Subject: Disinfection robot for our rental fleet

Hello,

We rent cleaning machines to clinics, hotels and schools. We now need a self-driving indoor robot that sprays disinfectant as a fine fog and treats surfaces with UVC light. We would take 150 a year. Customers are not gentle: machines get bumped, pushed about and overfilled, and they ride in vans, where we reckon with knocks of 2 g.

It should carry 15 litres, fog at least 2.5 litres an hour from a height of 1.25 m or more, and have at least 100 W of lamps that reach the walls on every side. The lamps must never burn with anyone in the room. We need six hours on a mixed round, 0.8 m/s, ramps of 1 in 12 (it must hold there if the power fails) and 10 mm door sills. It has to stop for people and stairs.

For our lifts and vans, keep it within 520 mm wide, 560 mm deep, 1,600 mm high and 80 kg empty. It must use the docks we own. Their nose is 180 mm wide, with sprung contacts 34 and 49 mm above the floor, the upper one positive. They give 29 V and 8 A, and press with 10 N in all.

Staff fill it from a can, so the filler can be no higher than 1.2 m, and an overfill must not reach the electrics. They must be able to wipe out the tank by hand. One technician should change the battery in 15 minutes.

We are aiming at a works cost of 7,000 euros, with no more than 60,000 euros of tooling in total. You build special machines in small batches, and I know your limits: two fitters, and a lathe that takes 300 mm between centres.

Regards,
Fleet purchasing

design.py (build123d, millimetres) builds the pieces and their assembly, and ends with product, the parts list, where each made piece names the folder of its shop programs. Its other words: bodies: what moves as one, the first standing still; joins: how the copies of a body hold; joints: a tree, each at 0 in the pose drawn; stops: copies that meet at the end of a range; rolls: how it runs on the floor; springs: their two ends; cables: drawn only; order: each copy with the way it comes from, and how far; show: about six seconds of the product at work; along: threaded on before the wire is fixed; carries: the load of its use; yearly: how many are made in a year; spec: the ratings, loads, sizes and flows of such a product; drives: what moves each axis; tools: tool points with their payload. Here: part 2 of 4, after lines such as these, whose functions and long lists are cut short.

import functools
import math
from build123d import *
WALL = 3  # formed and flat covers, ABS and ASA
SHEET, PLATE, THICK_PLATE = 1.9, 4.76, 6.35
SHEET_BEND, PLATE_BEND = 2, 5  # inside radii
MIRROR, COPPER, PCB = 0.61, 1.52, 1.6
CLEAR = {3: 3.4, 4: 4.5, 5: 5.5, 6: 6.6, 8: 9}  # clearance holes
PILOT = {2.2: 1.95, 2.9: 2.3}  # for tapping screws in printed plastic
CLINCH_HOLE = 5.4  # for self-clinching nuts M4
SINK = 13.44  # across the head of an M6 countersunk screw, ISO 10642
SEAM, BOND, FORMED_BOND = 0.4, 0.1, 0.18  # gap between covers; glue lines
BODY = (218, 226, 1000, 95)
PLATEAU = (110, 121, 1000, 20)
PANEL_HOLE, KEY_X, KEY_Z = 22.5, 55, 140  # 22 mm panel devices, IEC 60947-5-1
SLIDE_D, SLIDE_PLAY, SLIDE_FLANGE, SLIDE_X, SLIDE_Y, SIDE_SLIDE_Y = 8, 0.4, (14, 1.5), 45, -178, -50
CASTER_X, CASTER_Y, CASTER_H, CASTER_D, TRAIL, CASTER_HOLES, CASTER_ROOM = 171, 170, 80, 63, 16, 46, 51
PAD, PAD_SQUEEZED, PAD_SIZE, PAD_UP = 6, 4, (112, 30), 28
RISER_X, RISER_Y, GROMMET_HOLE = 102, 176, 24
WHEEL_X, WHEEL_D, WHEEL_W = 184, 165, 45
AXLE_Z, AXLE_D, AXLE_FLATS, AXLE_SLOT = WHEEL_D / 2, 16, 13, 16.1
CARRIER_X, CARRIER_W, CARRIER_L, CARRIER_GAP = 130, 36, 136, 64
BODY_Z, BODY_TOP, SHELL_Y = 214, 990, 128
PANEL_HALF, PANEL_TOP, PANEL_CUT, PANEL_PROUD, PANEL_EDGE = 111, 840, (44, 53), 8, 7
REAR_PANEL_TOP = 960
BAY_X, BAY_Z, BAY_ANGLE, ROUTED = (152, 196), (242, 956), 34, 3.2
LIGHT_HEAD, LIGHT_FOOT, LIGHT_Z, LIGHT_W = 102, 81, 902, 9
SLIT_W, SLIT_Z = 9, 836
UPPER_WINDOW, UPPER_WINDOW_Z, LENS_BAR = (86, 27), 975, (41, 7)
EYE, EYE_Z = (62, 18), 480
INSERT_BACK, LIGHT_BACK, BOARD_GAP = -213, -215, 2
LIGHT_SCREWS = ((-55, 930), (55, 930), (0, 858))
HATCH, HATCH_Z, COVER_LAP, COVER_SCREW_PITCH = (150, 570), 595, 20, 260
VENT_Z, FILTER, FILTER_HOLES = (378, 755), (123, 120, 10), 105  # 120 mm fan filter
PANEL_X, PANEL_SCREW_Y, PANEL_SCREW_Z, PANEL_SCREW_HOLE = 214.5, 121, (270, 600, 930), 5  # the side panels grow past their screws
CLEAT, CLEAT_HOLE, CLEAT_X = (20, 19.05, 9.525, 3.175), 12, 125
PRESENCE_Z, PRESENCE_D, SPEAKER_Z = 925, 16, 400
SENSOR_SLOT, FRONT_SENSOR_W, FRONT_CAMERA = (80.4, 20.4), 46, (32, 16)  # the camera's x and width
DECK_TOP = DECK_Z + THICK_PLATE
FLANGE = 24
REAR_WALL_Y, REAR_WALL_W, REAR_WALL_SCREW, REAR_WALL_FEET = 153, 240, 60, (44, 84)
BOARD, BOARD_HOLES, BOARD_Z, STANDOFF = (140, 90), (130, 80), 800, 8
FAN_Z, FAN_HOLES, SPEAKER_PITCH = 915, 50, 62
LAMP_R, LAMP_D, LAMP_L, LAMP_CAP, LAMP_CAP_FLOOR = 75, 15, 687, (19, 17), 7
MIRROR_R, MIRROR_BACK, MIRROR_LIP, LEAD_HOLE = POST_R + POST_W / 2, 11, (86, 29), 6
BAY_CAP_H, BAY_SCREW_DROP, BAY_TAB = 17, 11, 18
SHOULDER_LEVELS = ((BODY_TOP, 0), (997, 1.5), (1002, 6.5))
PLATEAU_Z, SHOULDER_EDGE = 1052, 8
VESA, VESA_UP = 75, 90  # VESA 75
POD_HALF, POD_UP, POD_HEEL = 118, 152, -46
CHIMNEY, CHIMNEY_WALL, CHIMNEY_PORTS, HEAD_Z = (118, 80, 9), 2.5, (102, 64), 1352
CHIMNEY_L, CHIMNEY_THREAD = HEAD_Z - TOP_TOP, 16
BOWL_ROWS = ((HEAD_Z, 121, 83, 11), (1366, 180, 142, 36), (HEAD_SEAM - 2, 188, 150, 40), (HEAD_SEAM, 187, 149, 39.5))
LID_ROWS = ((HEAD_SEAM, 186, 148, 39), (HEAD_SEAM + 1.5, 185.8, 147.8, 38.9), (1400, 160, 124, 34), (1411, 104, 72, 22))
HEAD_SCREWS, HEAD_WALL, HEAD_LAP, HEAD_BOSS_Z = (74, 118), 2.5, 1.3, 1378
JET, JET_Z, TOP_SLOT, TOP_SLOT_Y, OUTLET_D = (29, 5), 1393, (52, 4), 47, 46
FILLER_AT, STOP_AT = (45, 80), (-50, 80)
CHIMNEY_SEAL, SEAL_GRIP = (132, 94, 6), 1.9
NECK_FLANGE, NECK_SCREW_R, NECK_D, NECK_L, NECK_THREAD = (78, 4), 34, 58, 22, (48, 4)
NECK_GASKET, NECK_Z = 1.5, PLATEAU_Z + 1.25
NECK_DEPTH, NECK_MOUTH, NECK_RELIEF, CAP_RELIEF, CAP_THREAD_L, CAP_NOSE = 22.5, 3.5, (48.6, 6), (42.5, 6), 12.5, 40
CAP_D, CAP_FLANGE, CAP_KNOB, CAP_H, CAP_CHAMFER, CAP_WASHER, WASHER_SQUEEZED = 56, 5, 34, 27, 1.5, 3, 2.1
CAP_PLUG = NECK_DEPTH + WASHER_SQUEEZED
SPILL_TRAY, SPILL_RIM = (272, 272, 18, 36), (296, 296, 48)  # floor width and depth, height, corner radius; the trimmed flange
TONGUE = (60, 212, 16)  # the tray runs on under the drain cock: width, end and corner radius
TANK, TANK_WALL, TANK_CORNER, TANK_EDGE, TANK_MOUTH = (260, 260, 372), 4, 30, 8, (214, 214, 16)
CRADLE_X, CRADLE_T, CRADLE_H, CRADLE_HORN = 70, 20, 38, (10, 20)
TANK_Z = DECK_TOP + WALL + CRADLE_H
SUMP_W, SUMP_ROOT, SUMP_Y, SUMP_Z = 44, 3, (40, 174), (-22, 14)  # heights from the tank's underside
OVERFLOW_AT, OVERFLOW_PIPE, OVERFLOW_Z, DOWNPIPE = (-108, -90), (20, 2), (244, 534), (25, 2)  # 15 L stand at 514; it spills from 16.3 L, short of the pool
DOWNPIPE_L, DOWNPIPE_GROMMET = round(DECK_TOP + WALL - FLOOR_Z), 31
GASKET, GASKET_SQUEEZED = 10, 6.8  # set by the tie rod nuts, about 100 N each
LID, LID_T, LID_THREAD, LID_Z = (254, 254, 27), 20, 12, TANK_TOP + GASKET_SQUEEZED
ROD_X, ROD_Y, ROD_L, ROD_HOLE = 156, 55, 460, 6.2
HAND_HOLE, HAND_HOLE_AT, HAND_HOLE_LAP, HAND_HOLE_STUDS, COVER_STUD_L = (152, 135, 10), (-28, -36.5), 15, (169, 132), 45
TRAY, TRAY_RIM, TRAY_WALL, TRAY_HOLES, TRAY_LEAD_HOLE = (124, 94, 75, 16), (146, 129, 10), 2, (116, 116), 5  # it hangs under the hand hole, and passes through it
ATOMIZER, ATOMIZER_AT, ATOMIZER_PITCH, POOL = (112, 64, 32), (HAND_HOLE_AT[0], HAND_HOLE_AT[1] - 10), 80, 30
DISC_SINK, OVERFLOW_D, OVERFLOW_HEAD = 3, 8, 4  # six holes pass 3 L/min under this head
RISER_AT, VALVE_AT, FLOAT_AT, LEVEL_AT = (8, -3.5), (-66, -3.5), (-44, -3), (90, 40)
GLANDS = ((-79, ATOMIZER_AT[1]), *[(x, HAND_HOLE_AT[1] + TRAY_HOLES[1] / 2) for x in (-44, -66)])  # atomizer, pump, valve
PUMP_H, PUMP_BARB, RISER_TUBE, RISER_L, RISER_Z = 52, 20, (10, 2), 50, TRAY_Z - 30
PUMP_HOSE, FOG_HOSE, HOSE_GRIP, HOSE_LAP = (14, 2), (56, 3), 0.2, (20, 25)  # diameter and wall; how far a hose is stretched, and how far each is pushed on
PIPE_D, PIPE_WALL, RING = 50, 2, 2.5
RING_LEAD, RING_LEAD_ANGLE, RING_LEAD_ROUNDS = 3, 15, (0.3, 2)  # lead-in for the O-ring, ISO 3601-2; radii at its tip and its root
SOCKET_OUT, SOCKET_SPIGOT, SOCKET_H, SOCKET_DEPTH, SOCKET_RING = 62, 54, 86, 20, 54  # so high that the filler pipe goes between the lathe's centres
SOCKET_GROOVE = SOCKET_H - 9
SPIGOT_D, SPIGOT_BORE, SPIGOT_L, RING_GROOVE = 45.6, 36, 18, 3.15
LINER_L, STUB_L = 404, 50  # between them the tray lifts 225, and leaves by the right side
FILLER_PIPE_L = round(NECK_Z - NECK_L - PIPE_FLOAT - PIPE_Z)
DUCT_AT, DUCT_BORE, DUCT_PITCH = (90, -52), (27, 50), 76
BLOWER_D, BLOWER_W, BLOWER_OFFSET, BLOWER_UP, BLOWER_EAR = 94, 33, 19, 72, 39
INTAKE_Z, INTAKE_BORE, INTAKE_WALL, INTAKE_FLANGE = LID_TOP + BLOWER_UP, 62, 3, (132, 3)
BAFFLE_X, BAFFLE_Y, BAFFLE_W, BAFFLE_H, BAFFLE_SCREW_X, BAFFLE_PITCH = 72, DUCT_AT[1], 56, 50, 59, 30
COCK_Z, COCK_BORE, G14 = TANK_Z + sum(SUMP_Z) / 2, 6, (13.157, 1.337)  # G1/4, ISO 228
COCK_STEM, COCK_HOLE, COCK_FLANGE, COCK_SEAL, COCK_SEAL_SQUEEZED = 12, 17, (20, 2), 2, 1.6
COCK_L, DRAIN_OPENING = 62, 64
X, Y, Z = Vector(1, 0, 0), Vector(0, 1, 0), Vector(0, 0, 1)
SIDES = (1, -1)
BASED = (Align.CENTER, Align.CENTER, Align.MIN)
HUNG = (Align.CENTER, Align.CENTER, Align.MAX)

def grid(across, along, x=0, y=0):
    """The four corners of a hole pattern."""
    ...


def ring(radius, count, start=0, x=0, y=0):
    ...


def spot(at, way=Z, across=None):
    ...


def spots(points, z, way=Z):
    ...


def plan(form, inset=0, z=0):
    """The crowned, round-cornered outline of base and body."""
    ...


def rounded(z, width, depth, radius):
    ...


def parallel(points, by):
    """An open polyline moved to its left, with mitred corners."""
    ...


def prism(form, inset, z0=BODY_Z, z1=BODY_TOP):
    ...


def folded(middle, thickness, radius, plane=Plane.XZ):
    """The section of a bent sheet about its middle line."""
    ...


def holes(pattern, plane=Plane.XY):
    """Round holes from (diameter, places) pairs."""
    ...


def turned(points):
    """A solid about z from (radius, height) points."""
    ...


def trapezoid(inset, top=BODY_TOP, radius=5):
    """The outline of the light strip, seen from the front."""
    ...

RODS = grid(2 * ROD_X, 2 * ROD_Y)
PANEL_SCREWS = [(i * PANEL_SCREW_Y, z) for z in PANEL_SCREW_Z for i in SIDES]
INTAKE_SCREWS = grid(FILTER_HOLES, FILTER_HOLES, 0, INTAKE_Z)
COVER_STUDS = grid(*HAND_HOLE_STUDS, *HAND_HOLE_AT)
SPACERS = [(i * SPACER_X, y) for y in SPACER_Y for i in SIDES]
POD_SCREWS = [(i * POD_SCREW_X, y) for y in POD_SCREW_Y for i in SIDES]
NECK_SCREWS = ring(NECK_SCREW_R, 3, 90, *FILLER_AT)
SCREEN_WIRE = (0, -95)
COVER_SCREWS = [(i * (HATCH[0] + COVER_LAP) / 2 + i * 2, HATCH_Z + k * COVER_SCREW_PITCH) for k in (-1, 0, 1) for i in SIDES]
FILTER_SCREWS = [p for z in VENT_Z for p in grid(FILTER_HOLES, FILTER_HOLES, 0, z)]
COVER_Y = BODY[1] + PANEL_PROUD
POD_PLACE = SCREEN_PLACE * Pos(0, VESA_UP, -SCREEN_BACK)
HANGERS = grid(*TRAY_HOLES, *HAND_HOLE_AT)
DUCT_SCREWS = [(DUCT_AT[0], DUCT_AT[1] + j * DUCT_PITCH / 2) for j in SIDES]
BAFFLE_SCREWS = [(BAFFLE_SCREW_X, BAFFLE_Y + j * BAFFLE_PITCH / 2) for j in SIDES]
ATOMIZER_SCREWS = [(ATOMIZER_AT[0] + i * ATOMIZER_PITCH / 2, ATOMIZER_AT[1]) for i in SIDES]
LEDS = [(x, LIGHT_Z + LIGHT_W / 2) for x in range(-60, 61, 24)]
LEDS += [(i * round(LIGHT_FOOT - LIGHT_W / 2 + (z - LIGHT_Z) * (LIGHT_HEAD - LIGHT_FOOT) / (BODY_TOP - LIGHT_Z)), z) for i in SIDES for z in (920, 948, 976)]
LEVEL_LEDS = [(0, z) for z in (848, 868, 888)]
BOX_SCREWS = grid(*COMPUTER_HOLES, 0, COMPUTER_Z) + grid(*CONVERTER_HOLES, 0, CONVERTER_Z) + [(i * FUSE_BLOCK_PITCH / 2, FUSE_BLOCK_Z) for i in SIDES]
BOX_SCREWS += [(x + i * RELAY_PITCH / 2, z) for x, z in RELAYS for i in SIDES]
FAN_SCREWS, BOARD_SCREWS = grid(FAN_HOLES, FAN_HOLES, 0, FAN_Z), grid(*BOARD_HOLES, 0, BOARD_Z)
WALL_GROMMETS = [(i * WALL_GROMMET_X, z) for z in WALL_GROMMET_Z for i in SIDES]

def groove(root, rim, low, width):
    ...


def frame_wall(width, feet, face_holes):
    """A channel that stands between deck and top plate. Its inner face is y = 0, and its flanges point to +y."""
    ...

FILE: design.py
def make_rear_wall():
    with BuildPart() as wall:
        add(frame_wall(REAR_WALL_W, REAR_WALL_SCREW, [(CLINCH_HOLE, BOX_SCREWS + FAN_SCREWS), (4.2, BOARD_SCREWS), (GROMMET_HOLE, WALL_GROMMETS), (56, [(0, FAN_Z)])]))
        with BuildSketch(Plane.XZ):
            with Locations((0, DECK_TOP)):
                RectangleRounded(2 * REAR_WALL_FEET[0], 128, 10)  # the tank's sump passes here
            with Locations(*[(i * REAR_WALL_W / 2, DECK_TOP) for i in SIDES]):
                RectangleRounded(REAR_WALL_W - 2 * REAR_WALL_FEET[1], 40, 6)  # room for the cable entries
        extrude(amount=-2 * FLANGE, mode=Mode.SUBTRACT)
    return wall.part


# ---- Lamp bays; x runs outward from the corner's centre
def mirror_line():
    return [(MIRROR_LIP[0], -MIRROR_LIP[1]), (MIRROR_R + MIRROR / 2, -MIRROR_BACK), (MIRROR_R + MIRROR / 2, MIRROR_BACK), MIRROR_LIP]


def mirror_wire_holes():
    """Frames on one wing, level with the two lamp holders."""
    a, b = (Vector(p) for p in mirror_line()[2:])
    return [spot(a + (b - a) * 0.42 + Z * z, Z.cross(b - a)) for z in (BAY_Z[0] + 8, BAY_Z[1] - 8)]


def make_reflector():
    low, high = BAY_Z[0] - BAY_CAP_H, BAY_Z[1] + BAY_CAP_H
    with BuildPart() as reflector:
        extrude(folded(mirror_line(), MIRROR, 1, Plane.XY.offset(low)), amount=high - low, dir=Z)
        extrude(holes([(CLEAR[4], [(0, BAY_Z[0] - BAY_SCREW_DROP), (0, BAY_Z[1] + BAY_SCREW_DROP)])], Plane.YZ), amount=LAMP_R, mode=Mode.SUBTRACT)
        with Locations(*mirror_wire_holes()):
            Cylinder(LEAD_HOLE / 2, 4, mode=Mode.SUBTRACT)
    return reflector.part


def make_bay_cap():
    """Closes one end of a bay and carries the lamp holder. Its face toward the lamp is z = 0, and its tab is screwed to the post."""
    (root_x, root_y), (lip_x, lip_y) = parallel(mirror_line(), -MIRROR / 2 - 0.3)[2:]
    back = MIRROR_R + MIRROR
    flat = back + SHEET + SHEET_BEND + 0.5
    half = [(flat, root_y + (lip_y - root_y) * (flat - root_x) / (lip_x - root_x)), (lip_x, lip_y), (BODY[3], lip_y)]
    with BuildPart() as cap:
        with BuildSketch():
            Polygon(*[(x, -y) for x, y in half], *half[::-1], align=None)
            Circle(BODY[3] - WALL - 0.7, mode=Mode.INTERSECT)
        extrude(amount=-SHEET, dir=Z)
        extrude(folded([(back + SHEET / 2, -BAY_CAP_H), (back + SHEET / 2, -SHEET / 2), (LAMP_R, -SHEET / 2)], SHEET, SHEET_BEND), amount=BAY_TAB / 2, both=True)
        extrude(holes([(10.3, [(LAMP_R, 0)])]), amount=-SHEET, mode=Mode.SUBTRACT)  # M10 x 1 lamp nipple
        extrude(holes([(CLEAR[4], [(0, -BAY_SCREW_DROP)])], Plane.YZ), amount=LAMP_R, mode=Mode.SUBTRACT)
    return cap.part


# ---- Body covers
@functools.cache
def shell_body(end, wall=0):
    """The solid inside the front (-1) or rear shell's outer or inner face, with its raised panel. The rear panel is flat, for the service cover."""
    top = PANEL_TOP if end < 0 else REAR_PANEL_TOP
    root, rise, slope = BODY[1] - 9, PANEL_PROUD + 11, 0.8
    outline = [(PANEL_HALF, BODY_Z - 30), (PANEL_HALF, top - PANEL_CUT[1]), (PANEL_HALF - PANEL_CUT[0], top)]
    outline += [(-x, z) for x, z in outline[::-1]]
    with BuildPart() as panel:
        for depth in (-2 * WALL, rise):
            with BuildSketch(Plane.XZ.offset(-end * (root + depth))):
                Polygon(*parallel(outline, depth * slope + wall * math.hypot(1, slope)), align=None)
        loft(ruled=True)
        if end < 0:
            add(prism(BODY, wall - PANEL_PROUD, BODY_Z - 10), mode=Mode.INTERSECT)
        else:
            split(bisect_by=Plane.XZ.offset(wall - COVER_Y))
        crown = panel.faces().sort_by(Axis.Y)[min(0, -end)]
        fillet([edge for edge in crown.edges() if edge.center().Z > BODY_Z], PANEL_EDGE - wall)
        add(prism(BODY, wall, BODY_Z - 20, BODY_TOP + 20))
    return panel.part


def shell(end, windows):
    with BuildPart() as cover:
        add(shell_body(end))
        add(shell_body(end, WALL), mode=Mode.SUBTRACT)
        with Locations((0, end * BODY[1], BODY_Z)):
            Box(3 * BODY[0], 2 * (BODY[1] - SHELL_Y), BODY_TOP - BODY_Z, align=BASED, mode=Mode.INTERSECT)
        bays = [window(i * sum(BAY_X) / 2, sum(BAY_Z) / 2, BAY_X[1] - BAY_X[0], BAY_Z[1] - BAY_Z[0], ROUTED) for i in SIDES]  # round corners
        for opening in bays + windows:
            extrude(opening, amount=2 * BODY[1], dir=Y * end, mode=Mode.SUBTRACT)
    return cover.part


def window(x, z, width, height, radius):
    """An opening, seen from the front."""
    with BuildSketch(Plane.XZ) as opening:
        with Locations((x, z)):
            RectangleRounded(width, height, radius) if 2 * radius < height else SlotOverall(width, height)
    return opening.sketch


def front_windows():
    eye = (EYE[0] + SEAM, EYE[1] + SEAM)
    return [trapezoid(-0.2, BODY_TOP + 10), window(0, LIGHT_Z, SLIT_W + SEAM, 2 * (LIGHT_Z - SLIT_Z), ROUTED), window(0, EYE_Z, *eye, eye[1] / 2)]


def rear_windows():
    return [window(0, HATCH_Z, *HATCH, 10), holes([(DRAIN_OPENING, [(0, COCK_Z)])], Plane.XZ)]


REAR_HOLES = [(CLEAR[4], COVER_SCREWS), (PRESENCE_D, [(0, PRESENCE_Z)])]


def make_front_shell():
    return shell(-1, front_windows())


def make_rear_shell():
    return shell(1, [*rear_windows(), holes(REAR_HOLES, Plane.XZ)])


def vent(z):
    """Slots in front of a filter."""
    with BuildSketch() as slots:
        with Locations((0, z)), GridLocations(50, 8, 2, 9):
            SlotOverall(44, 4)
    return slots.sketch


def make_side_panel():
    """Screwed to a post along each edge."""
    with BuildPart() as panel:
        with BuildSketch():
            with Locations((0, (BODY_Z + BODY_TOP) / 2)):
                Rectangle(2 * (SHELL_Y - SEAM), BODY_TOP - BODY_Z)
            add(vent(INTAKE_Z), mode=Mode.SUBTRACT)
        extrude(amount=WALL)
        grille = [(0, SPEAKER_Z), *ring(9, 6, 0, 0, SPEAKER_Z), *ring(18, 12, 0, 0, SPEAKER_Z)]
        extrude(holes([(4, grille), (PRESENCE_D, [(0, PRESENCE_Z)]), (PANEL_SCREW_HOLE, PANEL_SCREWS), (CLEAR[4], INTAKE_SCREWS)]), amount=WALL, mode=Mode.SUBTRACT)
    return panel.part


def make_service_cover():
    """The electronics breathe through its slots and two filters."""
    with BuildPart() as cover:
        with BuildSketch():
            RectangleRounded(HATCH[0] + 2 * COVER_LAP, HATCH[1] + COVER_LAP, 12)
            add([vent(z - HATCH_Z) for z in VENT_Z], mode=Mode.SUBTRACT)
        extrude(amount=WALL)
        extrude(holes([(CLEAR[4], [(x, z - HATCH_Z) for x, z in COVER_SCREWS + FILTER_SCREWS])]), amount=WALL, mode=Mode.SUBTRACT)
    return cover.part


def make_cleat():
    """A length of angle, bonded inside a cover by its face y = 0. It drops over a pin in the deck, or is screwed to the top plate."""
    length, foot, high, thick = CLEAT
    with BuildPart() as cleat:
        with BuildSketch(Plane.YZ):
            Rectangle(foot, thick, align=Align.MIN)
            Rectangle(thick, high, align=Align.MIN)
        extrude(amount=length / 2, both=True)
        with Locations((0, CLEAT_HOLE, thick)):
            Hole(CLEAR[4] / 2)
    return cleat.part


def make_sensor_insert():
    """The silver trapezoid. Its flange is bonded behind the shell, and seats light guide, windows, presence sensor, camera and light board."""
    back = Pos(0, INSERT_BACK, 0)
    with BuildPart() as insert:
        extrude(back * trapezoid(-8), amount=20, dir=-Y)
        with Locations((0, INSERT_BACK, SLIT_Z + 2)):
            Box(26, 20, LIGHT_Z - SLIT_Z, align=(Align.CENTER, Align.MAX, Align.MIN))
        add(prism(BODY, WALL + BOND, BODY_Z, BODY_TOP + 1), mode=Mode.INTERSECT)
        extrude(Pos(0, LIGHT_BACK, 0) * trapezoid(-0.2, BODY_TOP + 1), amount=20, dir=-Y, mode=Mode.SUBTRACT)
        extrude(back * trapezoid(LIGHT_W + 0.2, radius=2), amount=20, dir=-Y)
        add(prism(BODY, 0, BODY_Z, BODY_TOP + 1), mode=Mode.INTERSECT)
        extrude(Pos(0, WALL + 1 - BODY[1], 0) * window(0, UPPER_WINDOW_Z, UPPER_WINDOW[0] + SEAM, UPPER_WINDOW[1] + SEAM, 2.5), amount=10, dir=-Y, mode=Mode.SUBTRACT)
        with BuildSketch(Plane.XZ):
            with Locations((0, UPPER_WINDOW_Z)):
                Rectangle(*SENSOR_SLOT)
            with Locations(*LEDS, *LEVEL_LEDS):
                Circle(2.5)
        extrude(amount=BODY[1], mode=Mode.SUBTRACT)
        with Locations(*[spot((x, INSERT_BACK, z), Y) for x, z in LIGHT_SCREWS]):
            Hole(PILOT[2.9] / 2, 7)
    return insert.part


def make_light_guide():
    with BuildPart() as guide:
        extrude(Pos(0, LIGHT_BACK, 0) * trapezoid(0), amount=20, dir=-Y)
        extrude(trapezoid(LIGHT_W, BODY_TOP + 1, 2), amount=2 * BODY[1], dir=-Y, mode=Mode.SUBTRACT)
        add(prism(BODY, 0, BODY_Z, BODY_TOP + 1), mode=Mode.INTERSECT)
    return guide.part


def make_upper_window():
    with BuildPart() as pane:
        with BuildSketch():
            RectangleRounded(*UPPER_WINDOW, 2.5)
            with Locations((0, 3)):
                RectangleRounded(LENS_BAR[0] + SEAM, LENS_BAR[1] + SEAM, 2.2, mode=Mode.SUBTRACT)
        extrude(amount=WALL)
    return pane.part


def make_level_window():
    with BuildPart() as pane:
        extrude(rounded(0, SLIT_W, LIGHT_Z - SLIT_Z - 2 * SEAM, ROUTED - 0.2), amount=WALL)
    return pane.part


def make_camera_window():
    with BuildPart() as pane:
        with BuildSketch():
            SlotOverall(*EYE)
        extrude(amount=WALL)
    return pane.part


def make_camera_mount():
    """Bonded behind the raised panel, with a seat for the window in front and the depth camera behind."""
    with BuildPart() as mount:
        extrude(Location((0, -BODY[1] + 6, EYE_Z), (90, 0, 0)) * rounded(0, 92, 34, 5), amount=20)
        add(prism(BODY, WALL + BOND - PANEL_PROUD), mode=Mode.INTERSECT)
        with BuildSketch(Plane.XZ):
            with Locations((0, EYE_Z)):
                SlotOverall(EYE[0] - 6, EYE[1] - 6)
        extrude(amount=2 * BODY[1], mode=Mode.SUBTRACT)
        with Locations(*[spot((i * 39, -BODY[1] + 6, EYE_Z), Y) for i in SIDES]):
            Hole(PILOT[2.9] / 2, 8.5)
    return mount.part


# ---- Shoulder, chimney and head
@functools.cache
def shoulder_body(wall=0):
    (z0, i0), (z1, i1) = SHOULDER_LEVELS[:2]
    run = BODY[0] - PLATEAU[0]
    *rim, (top, inset), _ = parallel([(z0 - 4 - wall, i0 - (4 + wall) * (i1 - i0) / (z1 - z0)), *SHOULDER_LEVELS[1:], (PLATEAU_Z, run), (PLATEAU_Z, 2 * run)], wall)
    with BuildPart() as solid:
        loft([*[plan(BODY, i, z) for z, i in rim], plan(PLATEAU, inset - run, top)], ruled=True)
        fillet([edge for z, _ in [*rim[1:], (top, inset)] for edge in solid.edges().filter_by_position(Axis.Z, z - 0.01, z + 0.01)], SHOULDER_EDGE - wall)
    return solid.part


SHOULDER_HOLES = [(CLEAR[4], SPACERS), (CLEAR[3], POD_SCREWS + NECK_SCREWS), (PANEL_HOLE, [STOP_AT]), (20, [SCREEN_WIRE])]


def shoulder_openings():
    with BuildSketch() as openings:
        RectangleRounded(CHIMNEY[0] + 1, CHIMNEY[1] + 1, CHIMNEY[2] + 0.5)
        with Locations(FILLER_AT):
            Circle(NECK_D / 2 + 0.3)
    return openings.sketch


def make_shoulder():
    with BuildPart() as shoulder:
        add(shoulder_body())
        add(shoulder_body(WALL), mode=Mode.SUBTRACT)
        split(bisect_by=Plane.XY.offset(BODY_TOP + SEAM))
        extrude(shoulder_openings(), amount=2 * PLATEAU_Z, mode=Mode.SUBTRACT)
        extrude(holes(SHOULDER_HOLES), amount=2 * PLATEAU_Z, mode=Mode.SUBTRACT)
    return shoulder.part


def make_chimney_seal():
    """Closed-cell EPDM, bonded under the shoulder."""
    with BuildPart() as seal:
        extrude(rounded(0, *CHIMNEY_SEAL[:2], 16), amount=CHIMNEY_SEAL[2])
        extrude(rounded(*less((0, *CHIMNEY), SEAL_GRIP)), amount=CHIMNEY_SEAL[2], mode=Mode.SUBTRACT)
    return seal.part


def make_screen_pod():
    """The wedge behind the screen. Its origin is the middle of the VESA face, and the shoulder gives it its foot."""
    to_pod = POD_PLACE.inverse()
    heel = (to_pod * Pos(0, POD_HEEL, PLATEAU_Z)).position
    nose, wall = POD_UP - VESA_UP, 2.5

    def wedge(inset):
        with BuildPart() as solid:
            with BuildSketch(Plane.XY.offset(-inset)):
                with Locations((0, nose - inset)):
                    RectangleRounded(2 * (POD_HALF - 4 - inset), POD_UP + 20, 14 - inset, align=(Align.CENTER, Align.MAX))
            with BuildSketch(Plane.XY.offset(heel.Z * 1.2 - inset)):
                with Locations((0, nose + (heel.Y - nose) * 1.2 - inset)):
                    RectangleRounded(2 * (POD_HALF + 2 - inset), POD_UP + 20, 14 - inset, align=(Align.CENTER, Align.MAX))
            loft(ruled=True)
        return solid.part

    bosses = [to_pod * place for place in spots(POD_SCREWS, PLATEAU_Z, -Z)]
    with BuildPart() as pod:
        add(wedge(0))
        add(wedge(wall), mode=Mode.SUBTRACT)
        with Locations(*bosses):
            Cylinder(4.5, 100, align=HUNG)
        add(wedge(0), mode=Mode.INTERSECT)
        add(to_pod * Pos(0, 0, BOND) * shoulder_body(), mode=Mode.SUBTRACT)
        add(to_pod * prism(BODY, 0, BODY_TOP - 100), mode=Mode.SUBTRACT)
        split(bisect_by=Plane.XZ.offset(VESA_UP - 42), keep=Keep.BOTTOM)
        split(bisect_by=Plane.XY.offset(round(heel.Z + 3.3)))  # no feather edge at the heel
        with Locations(*bosses):
            Hole(PILOT[2.9] / 2, 9)
        extrude(holes([(CLEAR[4], grid(VESA, VESA)), (24, [(0, 0)])]), amount=-wall, mode=Mode.SUBTRACT)
    return pod.part


def chimney_section():
    width, depth, radius = CHIMNEY
    with BuildSketch() as section:
        RectangleRounded(width, depth, radius)
        RectangleRounded(width - 2 * CHIMNEY_WALL, depth - 2 * CHIMNEY_WALL, radius - CHIMNEY_WALL, mode=Mode.SUBTRACT)
        with Locations(*grid(*CHIMNEY_PORTS)):
            Circle(6)
            Circle(2.1, mode=Mode.SUBTRACT)
    return section.sketch


def make_chimney():
    with BuildPart() as chimney:
        extrude(chimney_section(), amount=CHIMNEY_L)
        with Locations(*spots(grid(*CHIMNEY_PORTS), CHIMNEY_L), *spots(grid(*CHIMNEY_PORTS), 0, -Z)):
            Hole(2.5, CHIMNEY_THREAD)
    return chimney.part


def head_body(rows, soft=(), radius=HEAD_WALL + 1):
    """Lofted through rows; the edges of the rows numbered in soft are rounded."""
    with BuildPart() as solid:
        loft([rounded(z - HEAD_Z, *sizes) for z, *sizes in rows], ruled=True)
        for k in soft:
            fillet(solid.edges().filter_by_position(Axis.Z, rows[k][0] - HEAD_Z - 0.01, rows[k][0] - HEAD_Z + 0.01), radius)
    return solid.part


def spigot_line(top):
    """(radius, height) up a spigot that plugs into a 50 x 2 pipe."""
    r = SPIGOT_D / 2
    return [(r - 1, top - SPIGOT_L), (r, top - SPIGOT_L + 1.5), (r, top)]


def less(row, by, rise=0):
    z, width, depth, radius = row
    return z + rise, width - 2 * by, depth - 2 * by, radius - by


def drafted(d, z0, z1, places, taper=1):
    """Round bosses or core pins of diameter d at z0, which narrow toward z1."""
    with BuildPart() as pins:
        for x, y in places:
            with Locations(spot((x, y, z0), Z * (z1 - z0))):
                Cone(d / 2, d / 2 - abs(z1 - z0) * math.tan(math.radians(taper)), abs(z1 - z0), align=BASED)
    return pins.part


def bowl_hollow():
    foot, waist, belt, _ = BOWL_ROWS
    with BuildPart() as hollow:
        add(head_body([less(foot, -0.5, HEAD_WALL), less(waist, 2.2, 2.1), less(belt, HEAD_WALL)], (0, 1), 1.5))
        add(drafted(SPIGOT_D - 2 * HEAD_WALL, HEAD_WALL, -SPIGOT_L, [(0, 0)]))
    return hollow.part


def bowl_wells():
    """The head's screws go up these."""
    return drafted(7.2, 0, HEAD_BOSS_Z - HEAD_Z - HEAD_WALL, grid(*HEAD_SCREWS))


def make_head_bowl():
    """The liner is welded over its spigot, so that drops run back."""
    belt, rim = BOWL_ROWS[2:]
    boss = HEAD_BOSS_Z - HEAD_Z
    with BuildPart() as bowl:
        add(head_body(BOWL_ROWS, (1,)))
        add(drafted(SPIGOT_D, 0, -SPIGOT_L, [(0, 0)]))
        add(bowl_hollow(), mode=Mode.SUBTRACT)
        add(head_body([(belt[0], *less(rim, HEAD_LAP)[1:]), less(rim, HEAD_LAP - 0.1)]), mode=Mode.SUBTRACT)  # rebate for the lid's lip
        add(drafted(11.4, 0, boss, grid(*HEAD_SCREWS)) & head_body(BOWL_ROWS))
        add(bowl_wells(), mode=Mode.SUBTRACT)
        extrude(holes([(CLEAR[5], grid(*CHIMNEY_PORTS))]), amount=HEAD_WALL, mode=Mode.SUBTRACT)
        extrude(holes([(CLEAR[3], grid(*HEAD_SCREWS))]), amount=boss, mode=Mode.SUBTRACT)
    return bowl.part


def lid_inside():
    rim, land, knee, top = LID_ROWS
    return [less(rim, 2.9, -1.8), less(land, 3), less(knee, 1.5, -2.1), less(top, 0.5, -HEAD_WALL)]


def lid_hollow():
    return head_body(lid_inside(), (2, 3), 1.5)


def make_head_lid():
    """Fog leaves by the top and by a jet on each side."""
    rim, _, knee, top = LID_ROWS
    boss = HEAD_BOSS_Z - HEAD_Z
    with BuildPart() as lid:
        add(head_body(LID_ROWS, (2, 3)))
        add(head_body([less(BOWL_ROWS[3], HEAD_LAP + 0.25, -1.8), less(BOWL_ROWS[3], HEAD_LAP + 0.15)]))  # lip inside the bowl
        add(lid_hollow(), mode=Mode.SUBTRACT)
        add(drafted(8, top[0] - HEAD_Z, boss, grid(*HEAD_SCREWS), 0.6) & head_body([less(rim, 1, -10), less(knee, 0.5, -1), less(top, 0, -1)]))
        add(drafted(4, boss, boss + 19, grid(*HEAD_SCREWS), 0.5), mode=Mode.SUBTRACT)
        with Locations((0, 0, JET_Z - HEAD_Z)):
            Box(rim[1], JET[0], JET[1], mode=Mode.SUBTRACT)
            Box(JET[0], rim[2], JET[1], mode=Mode.SUBTRACT)
        with BuildSketch(Plane.XY.offset(top[0] - HEAD_Z)):
            Circle(OUTLET_D / 2)
            with Locations(*[(0, j * TOP_SLOT_Y) for j in SIDES]):
                SlotOverall(*TOP_SLOT)
        extrude(amount=-10, taper=2, mode=Mode.SUBTRACT)
    return lid.part


# ---- Fog unit
def pan_outline(z, width, depth, radius, grow=0, tongue=None):
    with BuildSketch(Plane.XY.offset(z)) as outline:
        RectangleRounded(width + 2 * grow, depth + 2 * grow, radius + grow)
        if tongue:
            across, end, nose = tongue
            RectangleRounded(across + 2 * grow, end + grow, nose + grow, align=BASED[1:])
            fillet(outline.vertices().filter_by(lambda v: abs(v.Y - depth / 2 - grow) < 0.01 and abs(v.X) < across), nose + 4 - grow)
    return outline.sketch


def pan_body(pan, wall, inset=0, tongue=None):
    """The solid inside a formed tray's outer face (inset 0) or inner face (inset = wall), with its flange."""
    width, depth, height, radius = pan
    with BuildPart() as solid:
        extrude(pan_outline(inset, width, depth, radius, inset * (math.tan(math.radians(3)) - 1), tongue), amount=height - wall, taper=-3)
        fillet(solid.edges().group_by(Axis.Z)[0], 2 * wall - inset)
        extrude(rounded(height - wall + inset, width + 80, (2 * tongue[1] if tongue else depth) + 80, radius), amount=wall + 1)
        fillet(solid.faces().filter_by(Plane.XY).sort_by(Axis.Z)[1].inner_wires()[0].edges(), wall + inset)
    return solid.part


def formed_pan(pan, wall, rim, tongue=None):
    with BuildPart() as tray:
        add(pan_body(pan, wall, 0, tongue))
        add(pan_body(pan, wall, wall, tongue), mode=Mode.SUBTRACT)
        extrude(rim, amount=pan[2], mode=Mode.INTERSECT)
    return tray.part

def eared(width, depth, radius):
    """A rounded square with an ear on each side for the tie rods."""
    with BuildSketch() as outline:
        RectangleRounded(width, depth, radius)
        RectangleRounded(2 * ROD_X + 24, 2 * ROD_Y + 30, 8)
        fillet(outline.vertices().filter_by(lambda v: abs(abs(v.X) - width / 2) < 0.01 and abs(v.Y) < ROD_Y + 20), 8)
    return outline.sketch


def spill_rim():
    (across, end, nose), flange = TONGUE, 8
    with BuildSketch() as rim:
        add(eared(*SPILL_RIM))
        RectangleRounded(across + 2 * flange, end + flange, nose + flange, align=BASED[1:])
        fillet(rim.vertices().filter_by(lambda v: abs(v.Y - SPILL_RIM[1] / 2) < 0.01 and abs(v.X) < across), flange + 4)
    return rim.sketch


def make_spill_tray():
    """Leaks and the overflow leave it by the downpipe, under the robot."""
    with BuildPart() as tray:
        add(formed_pan(SPILL_TRAY, WALL, spill_rim(), TONGUE))
        extrude(holes([(ROD_HOLE, RODS), (DOWNPIPE[0], [OVERFLOW_AT])]), amount=SPILL_TRAY[2], mode=Mode.SUBTRACT)
    return tray.part


def cradle_outline():
    inner, (horn, high) = TANK[1] / 2 + 1, CRADLE_HORN
    half = [(inner - 6, 0), (inner - 6, SPILL_TRAY[2]), (inner + horn, CRADLE_H - 8), (inner + horn, CRADLE_H + high), (inner, CRADLE_H + high), (inner, CRADLE_H)]
    with BuildSketch() as outline:
        Polygon(*half, *[(-x, y) for x, y in half[::-1]], align=None)
        fillet(outline.vertices().filter_by(lambda v: 0 < v.Y <= CRADLE_H), 5)
    return outline.sketch


def make_tank_cradle():
    """Two are welded into the spill tray, and lift the tank's floor above its sump."""
    with BuildPart() as cradle:
        extrude(cradle_outline(), amount=CRADLE_T)
    return cradle.part


def tray_holes():
    """(place, diameter): hangers, leads, atomizer, riser and valve from above, and the overflows that hold the pool's depth."""
    own = lambda points, z: spots([(x - HAND_HOLE_AT[0], y - HAND_HOLE_AT[1]) for x, y in points], z)
    found = [(place, CLEAR[4]) for place in own(HANGERS, TRAY[2]) + own(ATOMIZER_SCREWS, TRAY_WALL)] + [(place, TRAY_LEAD_HOLE) for place in own(GLANDS[1:], TRAY[2])]
    found += [(own([RISER_AT], TRAY_WALL)[0], RISER_TUBE[0]), (own([VALVE_AT], TRAY_WALL)[0], 10.2)]
    level = TRAY_WALL + ATOMIZER[2] - DISC_SINK + POOL
    return found + [(spot((x, TRAY[1] / 2 + 3.5, level - OVERFLOW_HEAD), Y), OVERFLOW_D) for x in range(-40, 41, 16)]


def make_atomizing_tray():
    with BuildPart() as tray:
        add(formed_pan(TRAY, TRAY_WALL, rounded(0, *TRAY_RIM)))
        for place, d in tray_holes():
            with Locations(place):
                Cylinder(d / 2, 8, mode=Mode.SUBTRACT)
    return tray.part


def tank_body(wall=0):
    """Two hoops, sunk in all round, stiffen the flat sides. The floor drains into a sump, which runs out to the rear."""
    width, depth, height = TANK
    hoop = [(z + dz, inset) for z in (height / 3, 2 * height / 3) for dz, inset in ((-18, 0), (-10, 4), (10, 4), (18, 0))]
    levels = parallel([(0, 0), *hoop, (height, 0)], wall)
    levels[0], levels[-1] = (wall, wall), (height - wall, wall)
    with BuildPart() as sump:
        with Locations((0, sum(SUMP_Y) / 2, sum(SUMP_Z) / 2)):
            Box(SUMP_W - 2 * wall, SUMP_Y[1] - SUMP_Y[0] - 2 * wall, SUMP_Z[1] - SUMP_Z[0] - 2 * wall)
        fillet(sump.edges(), TANK_EDGE - wall)
    with BuildPart() as solid:
        for (z0, i0), (z1, i1) in zip(levels, levels[1:]):
            extrude(rounded(z0, width - 2 * i0, depth - 2 * i0, TANK_CORNER - i0), amount=z1 - z0, taper=math.degrees(math.atan2(i1 - i0, z1 - z0)))
        fillet(solid.edges().group_by(Axis.Z)[0] + solid.edges().group_by(Axis.Z)[-1], TANK_EDGE - wall)
        add(sump.part)
        fillet(solid.edges(Select.NEW), SUMP_ROOT + wall)
    return solid.part


def make_tank():
    with BuildPart() as tank:
        add(tank_body())
        add(tank_body(TANK_WALL), mode=Mode.SUBTRACT)
        extrude(rounded(TANK[2], *TANK_MOUTH), amount=-2 * TANK_WALL, mode=Mode.SUBTRACT)
        with Locations(spot((0, SUMP_Y[1], COCK_Z - TANK_Z), Y)):
            Hole(COCK_HOLE / 2, 2 * TANK_WALL)
        extrude(holes([(OVERFLOW_PIPE[0], [OVERFLOW_AT])]), amount=TANK_WALL, mode=Mode.SUBTRACT)
    return tank.part


def make_tank_gasket():
    """Soft closed-cell EPDM."""
    with BuildPart() as gasket:
        extrude(rounded(0, TANK[0] - 2 * TANK_EDGE - 2, TANK[1] - 2 * TANK_EDGE - 2, TANK_CORNER - TANK_EDGE), amount=GASKET)
        extrude(rounded(0, TANK_MOUTH[0] + 4, TANK_MOUTH[1] + 4, TANK_MOUTH[2] + 2), amount=GASKET, mode=Mode.SUBTRACT)
    return gasket.part


LID_CLEARANCES, LID_TAPS = [(CLEAR[6], RODS)], [(10, [LEVEL_AT])]
LID_BLIND_TAPS = spots(DUCT_SCREWS + COVER_STUDS, LID_T) + spots(BAFFLE_SCREWS, 0, -Z)  # M4; no fog gets past these
COVER_CLEARANCES, COVER_TAPS, COVER_BLIND_TAPS = [(CLEAR[4], COVER_STUDS)], [(10, [FLOAT_AT]), (12, GLANDS)], spots(HANGERS, 0, -Z)


def lid_outline():
    with BuildSketch() as outline:
        add(eared(*LID))
        with Locations(FILLER_AT):
            Circle(SOCKET_SPIGOT / 2, mode=Mode.SUBTRACT)
        with Locations(DUCT_AT):
            RectangleRounded(*DUCT_BORE, 5, mode=Mode.SUBTRACT)
        with Locations(HAND_HOLE_AT):
            RectangleRounded(*HAND_HOLE, mode=Mode.SUBTRACT)
    return outline.sketch


def drilled_lid(outline, through, blind):
    with BuildPart() as lid:
        extrude(outline, amount=LID_T)
        extrude(holes(through), amount=LID_T, mode=Mode.SUBTRACT)
        with Locations(*blind):
            Hole(2, LID_THREAD)
    return lid.part


def make_tank_lid():
    return drilled_lid(lid_outline(), LID_CLEARANCES + LID_TAPS, LID_BLIND_TAPS)


def cover_outline(opening):
    with BuildSketch() as outline:
        with Locations(HAND_HOLE_AT):
            RectangleRounded(HAND_HOLE[0] + 2 * HAND_HOLE_LAP, HAND_HOLE[1] + 2 * HAND_HOLE_LAP, HAND_HOLE[2])
        add(opening, mode=Mode.SUBTRACT)
    return outline.sketch


def hand_cover_outline():
    return cover_outline(holes([(PIPE_D, [(0, 0)])]))


def make_hand_hole_cover():
    """It carries tray, atomizer, valve and float, and the pump on its hose. With the right side panel, the fog hose and four thumb nuts off, they all lift out, and an arm reaches the tank's floor."""
    return drilled_lid(hand_cover_outline(), COVER_CLEARANCES + COVER_TAPS, COVER_BLIND_TAPS)


def make_hand_hole_gasket():
    """Soft closed-cell EPDM."""
    with BuildPart() as gasket:
        extrude(cover_outline(Pos(HAND_HOLE_AT) * rounded(0, *HAND_HOLE)), amount=CAP_WASHER)
        extrude(holes(COVER_CLEARANCES), amount=CAP_WASHER, mode=Mode.SUBTRACT)
    return gasket.part


def socket_lines():
    """The outside from the spigot up, and the bore from the mouth down."""
    out, spigot, seat, bore, floor = SOCKET_OUT / 2, SOCKET_SPIGOT / 2 - 0.05, PIPE_D / 2 + 0.2, PIPE_D / 2 - 3, SOCKET_H - SOCKET_DEPTH
    return ([(spigot - 0.8, -LID_T), (spigot, 0.8 - LID_T), (spigot, 0), (out, 0), (out, SOCKET_H)],
            [(seat + 1, SOCKET_H), (seat, SOCKET_H - 2), (seat, floor), (bore, floor), (bore, -LID_T)])


def make_pipe_socket():
    """Welded into the lid; takes a 50 pipe on a 50 x 2.5 O-ring."""
    outside, inside = socket_lines()
    with BuildPart() as socket:
        add(turned(outside + inside))
        add(groove(PIPE_D / 2, SOCKET_RING / 2, SOCKET_GROOVE, RING_GROOVE), mode=Mode.SUBTRACT)
    return socket.part


def pipe(d, wall, length):
    with BuildPart() as tube:
        Cylinder(d / 2, length, align=BASED)
        Hole(d / 2 - wall)
    return tube.part


def make_chimney_liner():
    return pipe(PIPE_D, PIPE_WALL, LINER_L)


def make_outlet_stub():
    """Welded into the hand hole's cover; the fog hose joins it to the liner."""
    return pipe(PIPE_D, PIPE_WALL, STUB_L)


def filler_pipe_wall():
    """The wall's section, as (radius, height)."""
    r, bore = PIPE_D / 2, PIPE_D / 2 - PIPE_WALL
    lead = [(r - RING_LEAD * math.tan(math.radians(RING_LEAD_ANGLE)), 0), (r, RING_LEAD)]
    with BuildSketch() as wall:
        Polygon((bore, 0), *lead, (r, FILLER_PIPE_L), (bore, FILLER_PIPE_L), align=None)
        for point, radius in zip(lead, RING_LEAD_ROUNDS):
            fillet(wall.vertices().sort_by_distance(Vector(point))[0], radius)
    return wall.sketch


def make_filler_pipe():
    """Its lower end tapers to less than the bore of the seated O-ring, and goes in with silicone grease."""
    with BuildPart() as tube:
        revolve(Plane.XZ * filler_pipe_wall(), axis=Axis.Z)
    return tube.part


def make_overflow_pipe():
    """Welded through the tank's floor, over the downpipe."""
    return pipe(*OVERFLOW_PIPE, OVERFLOW_Z[1] - OVERFLOW_Z[0])


def make_downpipe():
    return pipe(*DOWNPIPE, DOWNPIPE_L)


def make_riser_tube():
    """Welded through the tray's floor; it takes the pump's hose."""
    return pipe(*RISER_TUBE, RISER_L)


def neck_line():
    r, flange = NECK_D / 2, NECK_FLANGE[0] / 2
    return [*spigot_line(-NECK_L), (r, -NECK_L), (r, 0), (flange, 0), (flange, NECK_FLANGE[1])]


def make_filler_neck():
    """Its flange lies on the gasket at z = 0; M48 x 4 inside. The filler pipe is welded over its spigot."""
    top, floor = NECK_FLANGE[1], NECK_FLANGE[1] - NECK_DEPTH
    with BuildPart() as neck:
        add(turned([(0, -NECK_L - SPIGOT_L), *neck_line(), (0, top)]))
        with Locations((0, 0, top)):
            CounterBoreHole(SPIGOT_BORE / 2, NECK_THREAD[0] / 2, NECK_DEPTH)
            Hole(NECK_RELIEF[0] / 2, NECK_MOUTH)
        add(groove(SPIGOT_BORE / 2, NECK_RELIEF[0] / 2, floor, NECK_RELIEF[1]), mode=Mode.SUBTRACT)
        extrude(holes([(CLEAR[3], ring(NECK_SCREW_R, 3, 90))]), amount=top, mode=Mode.SUBTRACT)
    return neck.part


def make_neck_gasket():
    with BuildPart() as gasket:
        add(washer(NECK_D + 0.6, NECK_FLANGE[0], NECK_GASKET))
        extrude(holes([(CLEAR[3], ring(NECK_SCREW_R, 3, 90))]), amount=NECK_GASKET, mode=Mode.SUBTRACT)
    return gasket.part


def cap_lines():
    """From the nose up to the flange, and from the knob's top down to it."""
    thread, nose, knob, tip = NECK_THREAD[0] / 2, CAP_NOSE / 2, CAP_KNOB / 2, -CAP_RELIEF[1] - CAP_THREAD_L
    return ([(nose - 1, -CAP_PLUG), (nose, 1 - CAP_PLUG), (nose, tip - 2), (thread, tip + 0.3), (thread, 0), (CAP_D / 2, 0)],
            [(knob - CAP_CHAMFER, CAP_H), (knob, CAP_H - CAP_CHAMFER), (knob, CAP_FLANGE), (CAP_D / 2, CAP_FLANGE)])


def make_filler_cap():
    """M48 x 4, free in three turns; fingers pass between its knurled knob and the chimney. Its washer lies in the thread's relief, and its nose stops on the neck's floor."""
    plug, knob = cap_lines()
    with BuildPart() as cap:
        add(turned([(0, -CAP_PLUG), *plug, *knob[::-1], (0, CAP_H)]))
        add(groove(CAP_RELIEF[0] / 2, CAP_D, -CAP_RELIEF[1], CAP_RELIEF[1]), mode=Mode.SUBTRACT)
    return cap.part


def make_cap_washer():
    """Soft closed-cell EPDM, pulled over the cap's thread into its relief, which stretches it."""
    return washer(CAP_RELIEF[0] - 1.2, CAP_D, CAP_WASHER)


BLOWER_EARS = [(BLOWER_OFFSET + k * BLOWER_EAR, BLOWER_UP - k * BLOWER_EAR) for k in SIDES]


def make_air_duct():
    """Takes the blower's outlet over the slot in the lid; its back carries the blower."""
    half = BLOWER_W / 2
    with BuildPart() as duct:
        extrude(rounded(0, BLOWER_W + 14, DUCT_PITCH + 14, 4), amount=4)
        extrude(rounded(0, BLOWER_W + 7, DUCT_BORE[1] + 14, 3), amount=16)
        with BuildSketch(Plane.YZ.offset(-half)) as back:
            (y1, z1), (y0, z0) = BLOWER_EARS
            Polygon((-32, 0), (32, 0), (y1 + 8, z1 - 8), (y1 + 8, z1 + 12), (y0 + 12, z0 + 8), (-32, z0 + 8), align=None)
            fillet(back.vertices().filter_by(lambda v: v.Y > 1), 6)
        extrude(amount=-8)
        with Locations((0, 0, 6)):
            Box(BLOWER_W + 0.4, DUCT_BORE[1] + 6.4, 10, align=BASED, mode=Mode.SUBTRACT)
        extrude(rounded(0, *DUCT_BORE, 5), amount=6, mode=Mode.SUBTRACT)
        extrude(holes([(CLEAR[4], [(0, j * DUCT_PITCH / 2) for j in SIDES])]), amount=4, mode=Mode.SUBTRACT)
        extrude(holes([(PILOT[2.9], BLOWER_EARS)], Plane.YZ.offset(-half)), amount=-8, mode=Mode.SUBTRACT)
    return duct.part


INTAKE_OFFSET, INTAKE_L = DUCT_AT[1] + BLOWER_OFFSET, PANEL_X - 2 - PAD_SQUEEZED - DUCT_AT[0] - BLOWER_W / 2


def make_intake_duct():
    """Leads room air from the left panel's filter to the blower, apart from the electronics. Its flange lies on the filter's at z = 0, and it comes off with the panel."""
    mouth, neck = FILTER[1] / 2 + 0.5, INTAKE_BORE / 2
    rows = ((0, 0, mouth), (FILTER[2] - 1, 0, mouth), (80, -INTAKE_OFFSET, neck), (INTAKE_L, -INTAKE_OFFSET, neck))
    with BuildPart() as duct:
        extrude(rounded(0, INTAKE_FLANGE[0], INTAKE_FLANGE[0], 8), amount=INTAKE_FLANGE[1])
        for wall, mode in ((INTAKE_WALL, Mode.ADD), (0, Mode.SUBTRACT)):
            loft([holes([(2 * (radius + wall), [(x, 0)])], Plane.XY.offset(z)) for z, x, radius in rows], ruled=True, mode=mode)
        extrude(holes([(CLEAR[4], grid(FILTER_HOLES, FILTER_HOLES))]), amount=INTAKE_FLANGE[1], mode=Mode.SUBTRACT)
    return duct.part


def make_intake_seal():
    """Closed-cell EPDM, bonded to the duct's nose; it bears on the blower."""
    return washer(INTAKE_BORE, INTAKE_BORE + 14, PAD)


def make_baffle():
    """Turns the blower's air down onto the pool. Its origin lies under the lid's centre."""
    with BuildPart() as baffle:
        extrude(Pos(0, BAFFLE_Y) * folded([(BAFFLE_SCREW_X - 8, -SHEET / 2), (BAFFLE_X + SHEET / 2, -SHEET / 2), (BAFFLE_X + SHEET / 2, -BAFFLE_H)], SHEET, SHEET_BEND), amount=BAFFLE_W / 2, both=True)
        extrude(holes([(CLEAR[4], BAFFLE_SCREWS)]), amount=-SHEET, mode=Mode.SUBTRACT)
    return baffle.part


# ---- Boards
VOLTS, PLUG_Y, PLUG_H, LIGHT_PLUG = 25.6, 38, 7, (0, 935)
PLUGS = {title: (x, -PLUG_Y) for title, x in (("supply", -55), ("base coils", -40.5), ("relays", -22), ("pump", -7.5), ("valve", 3.5), ("blower", 17), ("levels", 30.5), ("base sensors", 46))}
PLUGS |= {title: (x, PLUG_Y) for title, x in (("stop", -51), ("fan", -37), ("lights", -24), *[(f"presence {k + 1}", 10 * k - 11.5) for k in range(4)], ("drive bus", 31), ("computer bus", 46))}
PLUGS |= {"cliffs": (59, -26), "interlock": (-51, 28)}


def make_control_board():
    with BuildPart() as board:
        extrude(rounded(0, *BOARD, 3), amount=PCB)
        extrude(holes([(3.2, grid(*BOARD_HOLES))]), amount=PCB, mode=Mode.SUBTRACT)
    return board.part


LIGHT_BOARD_HALF = [(11, 840), (11, 898), (84, 898), (104, 984), (82, 984), (70, 955)]
LIGHT_BOARD_LINE = [(x, z - LIGHT_Z) for x, z in LIGHT_BOARD_HALF + [(-x, z) for x, z in LIGHT_BOARD_HALF[::-1]]]


def make_light_board():
    with BuildPart() as board:
        with BuildSketch() as outline:
            Polygon(*LIGHT_BOARD_LINE, align=None)
            fillet(outline.vertices(), 2)
        extrude(amount=PCB)
        extrude(holes([(3.2, [(x, z - LIGHT_Z) for x, z in LIGHT_SCREWS])]), amount=PCB, mode=Mode.SUBTRACT)
    return board.part


# ---- Standard parts
CAP_HEADS = {3: (5.5, 2.5), 4: (7, 3), 5: (8.5, 4), 6: (10, 5), 8: (13, 6)}  # across the head, key
BUTTON_HEADS = {3: (5.7, 1.65, 2), 4: (7.6, 2.2, 2.5), 6: (10.5, 3.3, 4)}  # across the head, height, key


def screw(d, length, head, key):
    with BuildPart() as part:
        add(turned([(0, -length), (0.4 * d, -length), (d / 2, 0.1 * d - length), (d / 2, 0), *head, (0, head[-1][1])]))
        with BuildSketch(Plane.XY.offset(head[-1][1])):
            RegularPolygon(key / 2, 6, major_radius=False)
        extrude(amount=-0.55 * head[-1][1], mode=Mode.SUBTRACT)
    return part.part


@functools.cache
def cap_screw(d, length):
    """ISO 4762"""
    across, key = CAP_HEADS[d]
    return screw(d, length, [(across / 2, 0), (across / 2, 0.9 * d), (0.45 * across, d)], key)


@functools.cache
def button_screw(d, length):
    """ISO 7380"""
    across, high, key = BUTTON_HEADS[d]
    return screw(d, length, [(across / 2, 0), (across / 2, 0.15 * high), (0.45 * across, 0.4 * high), (0.36 * across, 0.7 * high), (0.22 * across, high)], key)


@functools.cache
def sunk_screw(length):
    """ISO 10642, M6"""
    with BuildPart() as part:
        add(turned([(0, -length), (2.4, -length), (3, 0.6 - length), (3, 3 - SINK / 2), (SINK / 2, 0), (0, 0)]))
        with BuildSketch():
            RegularPolygon(2, 6, major_radius=False)
        extrude(amount=-2.2, mode=Mode.SUBTRACT)
    return part.part


@functools.cache
def tapping_screw(d, length):
    with BuildPart() as part:
        add(turned([(0, -length), (0.1 * d, -length), (d / 2, 0.8 * d - length), (d / 2, 0), (0.95 * d, 0), (0.95 * d, 0.48 * d), (0.62 * d, 0.83 * d), (0, 0.83 * d)]))
        with Locations((0, 0, 0.83 * d)):
            for turn in (0, 90):
                Box(d, d / 5, d / 2.5, rotation=(0, 0, turn), align=HUNG, mode=Mode.SUBTRACT)
    return part.part


def nut(d, flats, high, collar=0):
    with BuildPart() as part:
        with BuildSketch():
            RegularPolygon(flats / 2, 6, major_radius=False)
        extrude(amount=high)
        Cylinder(0.45 * flats, high + collar, align=BASED)
        Hole(d / 2)
    return part.part


def washer(bore, outside, thickness):
    return pipe(outside, (outside - bore) / 2, thickness)


def o_ring(bore):
    with BuildPart() as part:
        Torus((bore + RING) / 2, RING / 2)
    return part.part


def flanged_bush(bore, outside, length, flange, lip):
    """The flange stands on z = 0, and the sleeve points down."""
    return turned([(bore / 2, -length), (outside / 2, -length), (outside / 2, 0), (flange / 2, 0), (flange / 2, lip), (bore / 2, lip)])


def slide_bush(grip):
    """Its sleeve is longer than the plate that it slides in."""
    return flanged_bush(4.2, SLIDE_D, grip + SLIDE_PLAY, *SLIDE_FLANGE)


def make_dowel():
    return turned([(0, 0), (1.6, 0), (2, 0.4), (2, 11.6), (1.6, 12), (0, 12)])


def threaded_rod(d, length):
    return turned([(0, 0), (d / 2, 0), (d / 2, 0.1 * d - length), (0.4 * d, -length), (0, -length)])


def buffer(d, length, stud, stud_length):
    return turned([(0, -stud_length), (stud / 2, -stud_length), (stud / 2, 0), (d / 2, 0), (d / 2, length - 2), (d / 2 - 2, length), (0, length)])


def make_slot_nut():
    """For slot 6; z = 0 is the face that bears under the slot's lips. Its sprung ball presses on the slot's floor, so that it stays where it is put."""
    with BuildPart() as part:
        with BuildSketch(Plane.XZ):
            half = [(2.9, 1.2), (2.9, 0), (5, 0), (5, -1.6), (3.3, -3.3)]
            Polygon(*half[::-1], *[(-x, z) for x, z in half], align=None)
        extrude(amount=7, both=True)
        with Locations((0, 4.6, -2.7)):
            Sphere(1.5)
        Hole(2)
    return part.part


def hose(d, wall, length):
    """Its bore is drawn as sold, under the pipe that stretches it."""
    return pipe(d, wall + HOSE_GRIP, length)


def hose_clip(d, width, head):
    """As drawn tight on a hose of d; head is the housing of its screw or catch."""
    with BuildPart() as clip:
        Cylinder(d / 2 + 0.6, width)
        with Locations((-d / 2, 0)):
            Box(*head, width, align=(Align.MAX, Align.CENTER, Align.CENTER))
        Hole(d / 2 - HOSE_GRIP)
    return clip.part


def make_bonding_nut():
    return turned([(2, 0), (8, 0), (8, 1.2), (3.5, 1.2), (3.5, 6), (2, 6)])


def make_thumb_nut():
    return turned([(2, 0), (4, 0), (4, 5.2), (8, 5.2), (8, 9.2), (2, 9.2)])


def make_grommet():
    with BuildPart() as grommet:
        Cylinder(4.5, 4)
        fillet(grommet.edges().filter_by(GeomType.CIRCLE), 1)
        add(groove(LEAD_HOLE / 2, 5, -0.35, 0.7), mode=Mode.SUBTRACT)
        Hole(1.6)
    return grommet.part


def threaded_insert(d, length):
    return turned([(d / 2, -length), (d / 2 + 0.5, -length), (d / 2 + 0.5, 0), (d / 2, 0)])


def make_duckbill():
    """Its sleeve is stretched over the overflow pipe, which ends at z = 0. The bill is drawn shut: it keeps the fog in, and opens under 20 mm of liquid."""
    r = OVERFLOW_PIPE[0] / 2 - 0.4
    with BuildPart() as valve:
        add(turned([(0, -15), (3, -15), (r + 2, -2), (r + 2, 12), (r, 12), (r, 0), (r - 2, 0), (0, -12)]))
    return valve.part


def make_drain_cover():
    """Pulls off by hand. The cock's barb stands through it, so that drips fall outside."""
    r = DRAIN_OPENING / 2
    return turned([(5, 0), (r - 3, 0), (r - 3, -WALL), (r, -WALL), (r, 0), (r + 4, 0), (r + 3, 2), (5, 2)])


def make_gland():
    with BuildPart() as gland:
        add(nut(6.5, 15, 3.5))
        add(turned([(3.25, -8), (6, -8), (6, 5.5), (8.35, 5.5), (8.35, 16), (6, 22), (3.25, 22)]))
    return gland.part


def make_clinch_nut():
    return turned([(2, -0.9), (CLINCH_HOLE / 2, -0.9), (CLINCH_HOLE / 2, 0), (3.95, 0), (3.95, 2), (2, 2)])


def cable_entry(centre, lanes):
    """A slit rubber plug that grips each cable, and keeps spills out of the base."""
    with BuildPart() as entry:
        add(turned([(0, -7), (GROMMET_HOLE / 2, -7), (GROMMET_HOLE / 2, 0), (14.5, 0), (14.5, 3), (0, 3)]))
        extrude(holes([(d, [(x - centre[0], y - centre[1])]) for x, y, d in lanes]), amount=8, both=True, mode=Mode.SUBTRACT)
    return entry.part


# ---- Hub motor, bought whole; z runs outward from the middle of the tyre
RIM_R, AIR_GAP_R, STACK, TEETH, POLES, RIM_SCREW_R = 68, 57.5, 22, 27, 30, 65
MAGNET_T, MAGNET_GAP = 1.5, 2
AXLE_END = CARRIER_X - CARRIER_W / 2 - WHEEL_X
BEARING_Z = (-19, 8)  # 6003, 17 x 35 x 10
BRAKE_R, BRAKE_Z, BRAKE_DISC, BRAKE_HUB = 40, (-35.5, -26, -20.6), (74, -24.5, 2.4), 22  # its back, the magnet's face and its front; the disc's diameter, place and thickness


def make_motor_axle():
    with BuildPart() as axle:
        add(turned([(4, AXLE_END), (AXLE_D / 2, AXLE_END), (AXLE_D / 2, BRAKE_Z[1]), (8.5, BRAKE_Z[1]), (8.5, -9), (11, -9), (11, 8), (8.5, 8), (8.5, 18), (0, 18), (0, -3), (4, -3)]))
        with Locations(*[(0, j * (AXLE_FLATS / 2 + 2), AXLE_END) for j in SIDES]):
            Box(AXLE_D, 4, BRAKE_Z[1] - AXLE_END, align=BASED, mode=Mode.SUBTRACT)
    return axle.part


@functools.cache
def make_motor_stator():
    with BuildPart() as stator:
        with BuildSketch() as lamination:
            Circle(AIR_GAP_R)
            Circle(34, mode=Mode.SUBTRACT)
            with PolarLocations(0, TEETH):
                Polygon((40, -2), (55, -3.8), (55, -1), (59, -1), (59, 1), (55, 1), (55, 3.8), (40, 2), align=None, mode=Mode.SUBTRACT)
        extrude(amount=STACK / 2, both=True)
        add(Pos(0, 0, -3) * washer(22, 69, 6))
    return stator.part


def make_motor_winding():
    with BuildPart() as winding:
        add(turned([(41, -13), (43, -15), (52, -15), (54, -13), (54, 13), (52, 15), (43, 15), (41, 13)]))
        add(make_motor_stator(), mode=Mode.SUBTRACT)
    return winding.part


def make_motor_magnets():
    """Magnets N35H inside a steel ring, drawn as one."""
    with BuildPart() as magnets:
        add(Pos(0, 0, -STACK / 2) * washer(2 * AIR_GAP_R + 1, 124, STACK))
        with PolarLocations(AIR_GAP_R + 0.5, POLES):
            Box(2 * MAGNET_T, MAGNET_GAP, STACK, mode=Mode.SUBTRACT)
    return magnets.part


def make_motor_shell():
    with BuildPart() as shell:
        add(turned([(62, -17), (RIM_R, -17), (RIM_R, 21), (26, 21), (24, 22.5), (0, 22.5), (0, 19.5), (15, 19.5), (15, 18), (17.5, 18), (17.5, 8), (22, 8), (24, 17.5), (62, 17.5)]))
        with Locations(*spots(ring(RIM_SCREW_R, 6), -17, -Z)):
            Hole(1.5, 8)
    return shell.part


def make_motor_cover():
    with BuildPart() as cover:
        add(turned([(15, -25), (BRAKE_HUB, -25), (BRAKE_HUB, -20), (RIM_R, -20), (RIM_R, -17), (62, -17), (62, -15), (59, -15), (59, -17), (22.5, -17), (22.5, -9), (17.5, -9), (17.5, -19), (15, -19)]))
        extrude(holes([(CLEAR[3], ring(RIM_SCREW_R, 6))]), amount=-25, mode=Mode.SUBTRACT)
    return cover.part


def make_wheel_brake():
    """Keyed on the axle's flats. Without current its springs clamp the disc, which turns with the motor's cover; magnet, springs and armature are drawn as one."""
    (back, face, front), (d, low, thick) = BRAKE_Z, BRAKE_DISC
    with BuildPart() as brake:
        add(turned([(0, back), (BRAKE_R, back), (BRAKE_R, front), (BRAKE_HUB + 3, front), (BRAKE_HUB + 3, face), (0, face)]))
        add(groove(BRAKE_HUB, d / 2 + 0.5, low - 0.1, thick + 0.2), mode=Mode.SUBTRACT)
        with BuildSketch():
            Circle(AXLE_D / 2)
            Rectangle(AXLE_D, AXLE_FLATS, mode=Mode.INTERSECT)
        extrude(amount=back, mode=Mode.SUBTRACT)
    return brake.part


def make_encoder_board():
    with BuildPart() as board:
        add(Pos(0, 0, -3 - PCB) * washer(26, 64, PCB))
        with Locations((27, 0, -3 - PCB)):
            Box(7, 10, 3.4, align=HUNG)  # read head
        with Locations((0, 0, -3 - PCB)), PolarLocations(29, 3, 150, 60):
            Box(3, 4, 1.5, align=HUNG)  # Hall sensors
    return board.part


def make_tyre():
    with BuildPart() as tyre:
        Cylinder(WHEEL_D / 2, WHEEL_W)
        fillet(tyre.edges().filter_by(GeomType.CIRCLE), 8)
        Hole(RIM_R)
    return tyre.part


# ---- Casters; the origin is on the floor, under the swivel
def make_caster_plate():
    with BuildPart() as plate:
        extrude(rounded(CASTER_H - 3, 60, 60, 6), amount=3)
        add(turned([(0, 65), (9, 65), (9, 67.4), (6, 67.4), (6, 71), (22, 71), (22, CASTER_H - 3), (0, CASTER_H - 3)]))
        extrude(holes([(CLEAR[6], grid(CASTER_HOLES, CASTER_HOLES))]), amount=CASTER_H, mode=Mode.SUBTRACT)
    return plate.part


def make_caster_fork():
    hub = CASTER_D / 2
    with BuildPart() as fork:
        with BuildSketch(Plane.YZ) as leg:
            Polygon((-17, 68), (TRAIL - 7, hub - 8), (TRAIL + 9, hub - 8), (17, 68), align=None)
            fillet(leg.vertices().group_by(Axis.Y)[0], 6)
        extrude(amount=15, both=True)
        Box(25, 100, 68, align=BASED, mode=Mode.SUBTRACT)
        add(Pos(0, 0, 67.5) * washer(12.1, 46, 3.45))
        with Locations(spot((0, TRAIL, hub), X)):
            Cylinder(4, 34)
    return fork.part


def make_caster_wheel():
    with BuildPart() as wheel:
        Cylinder(CASTER_D / 2, 24)
        fillet(wheel.edges().filter_by(GeomType.CIRCLE), 5)
        for end in SIDES:
            add(spot((0, 0, 9 * end), Z * end) * washer(22, 46, 4), mode=Mode.SUBTRACT)
        Hole(4.03)
    return wheel.part
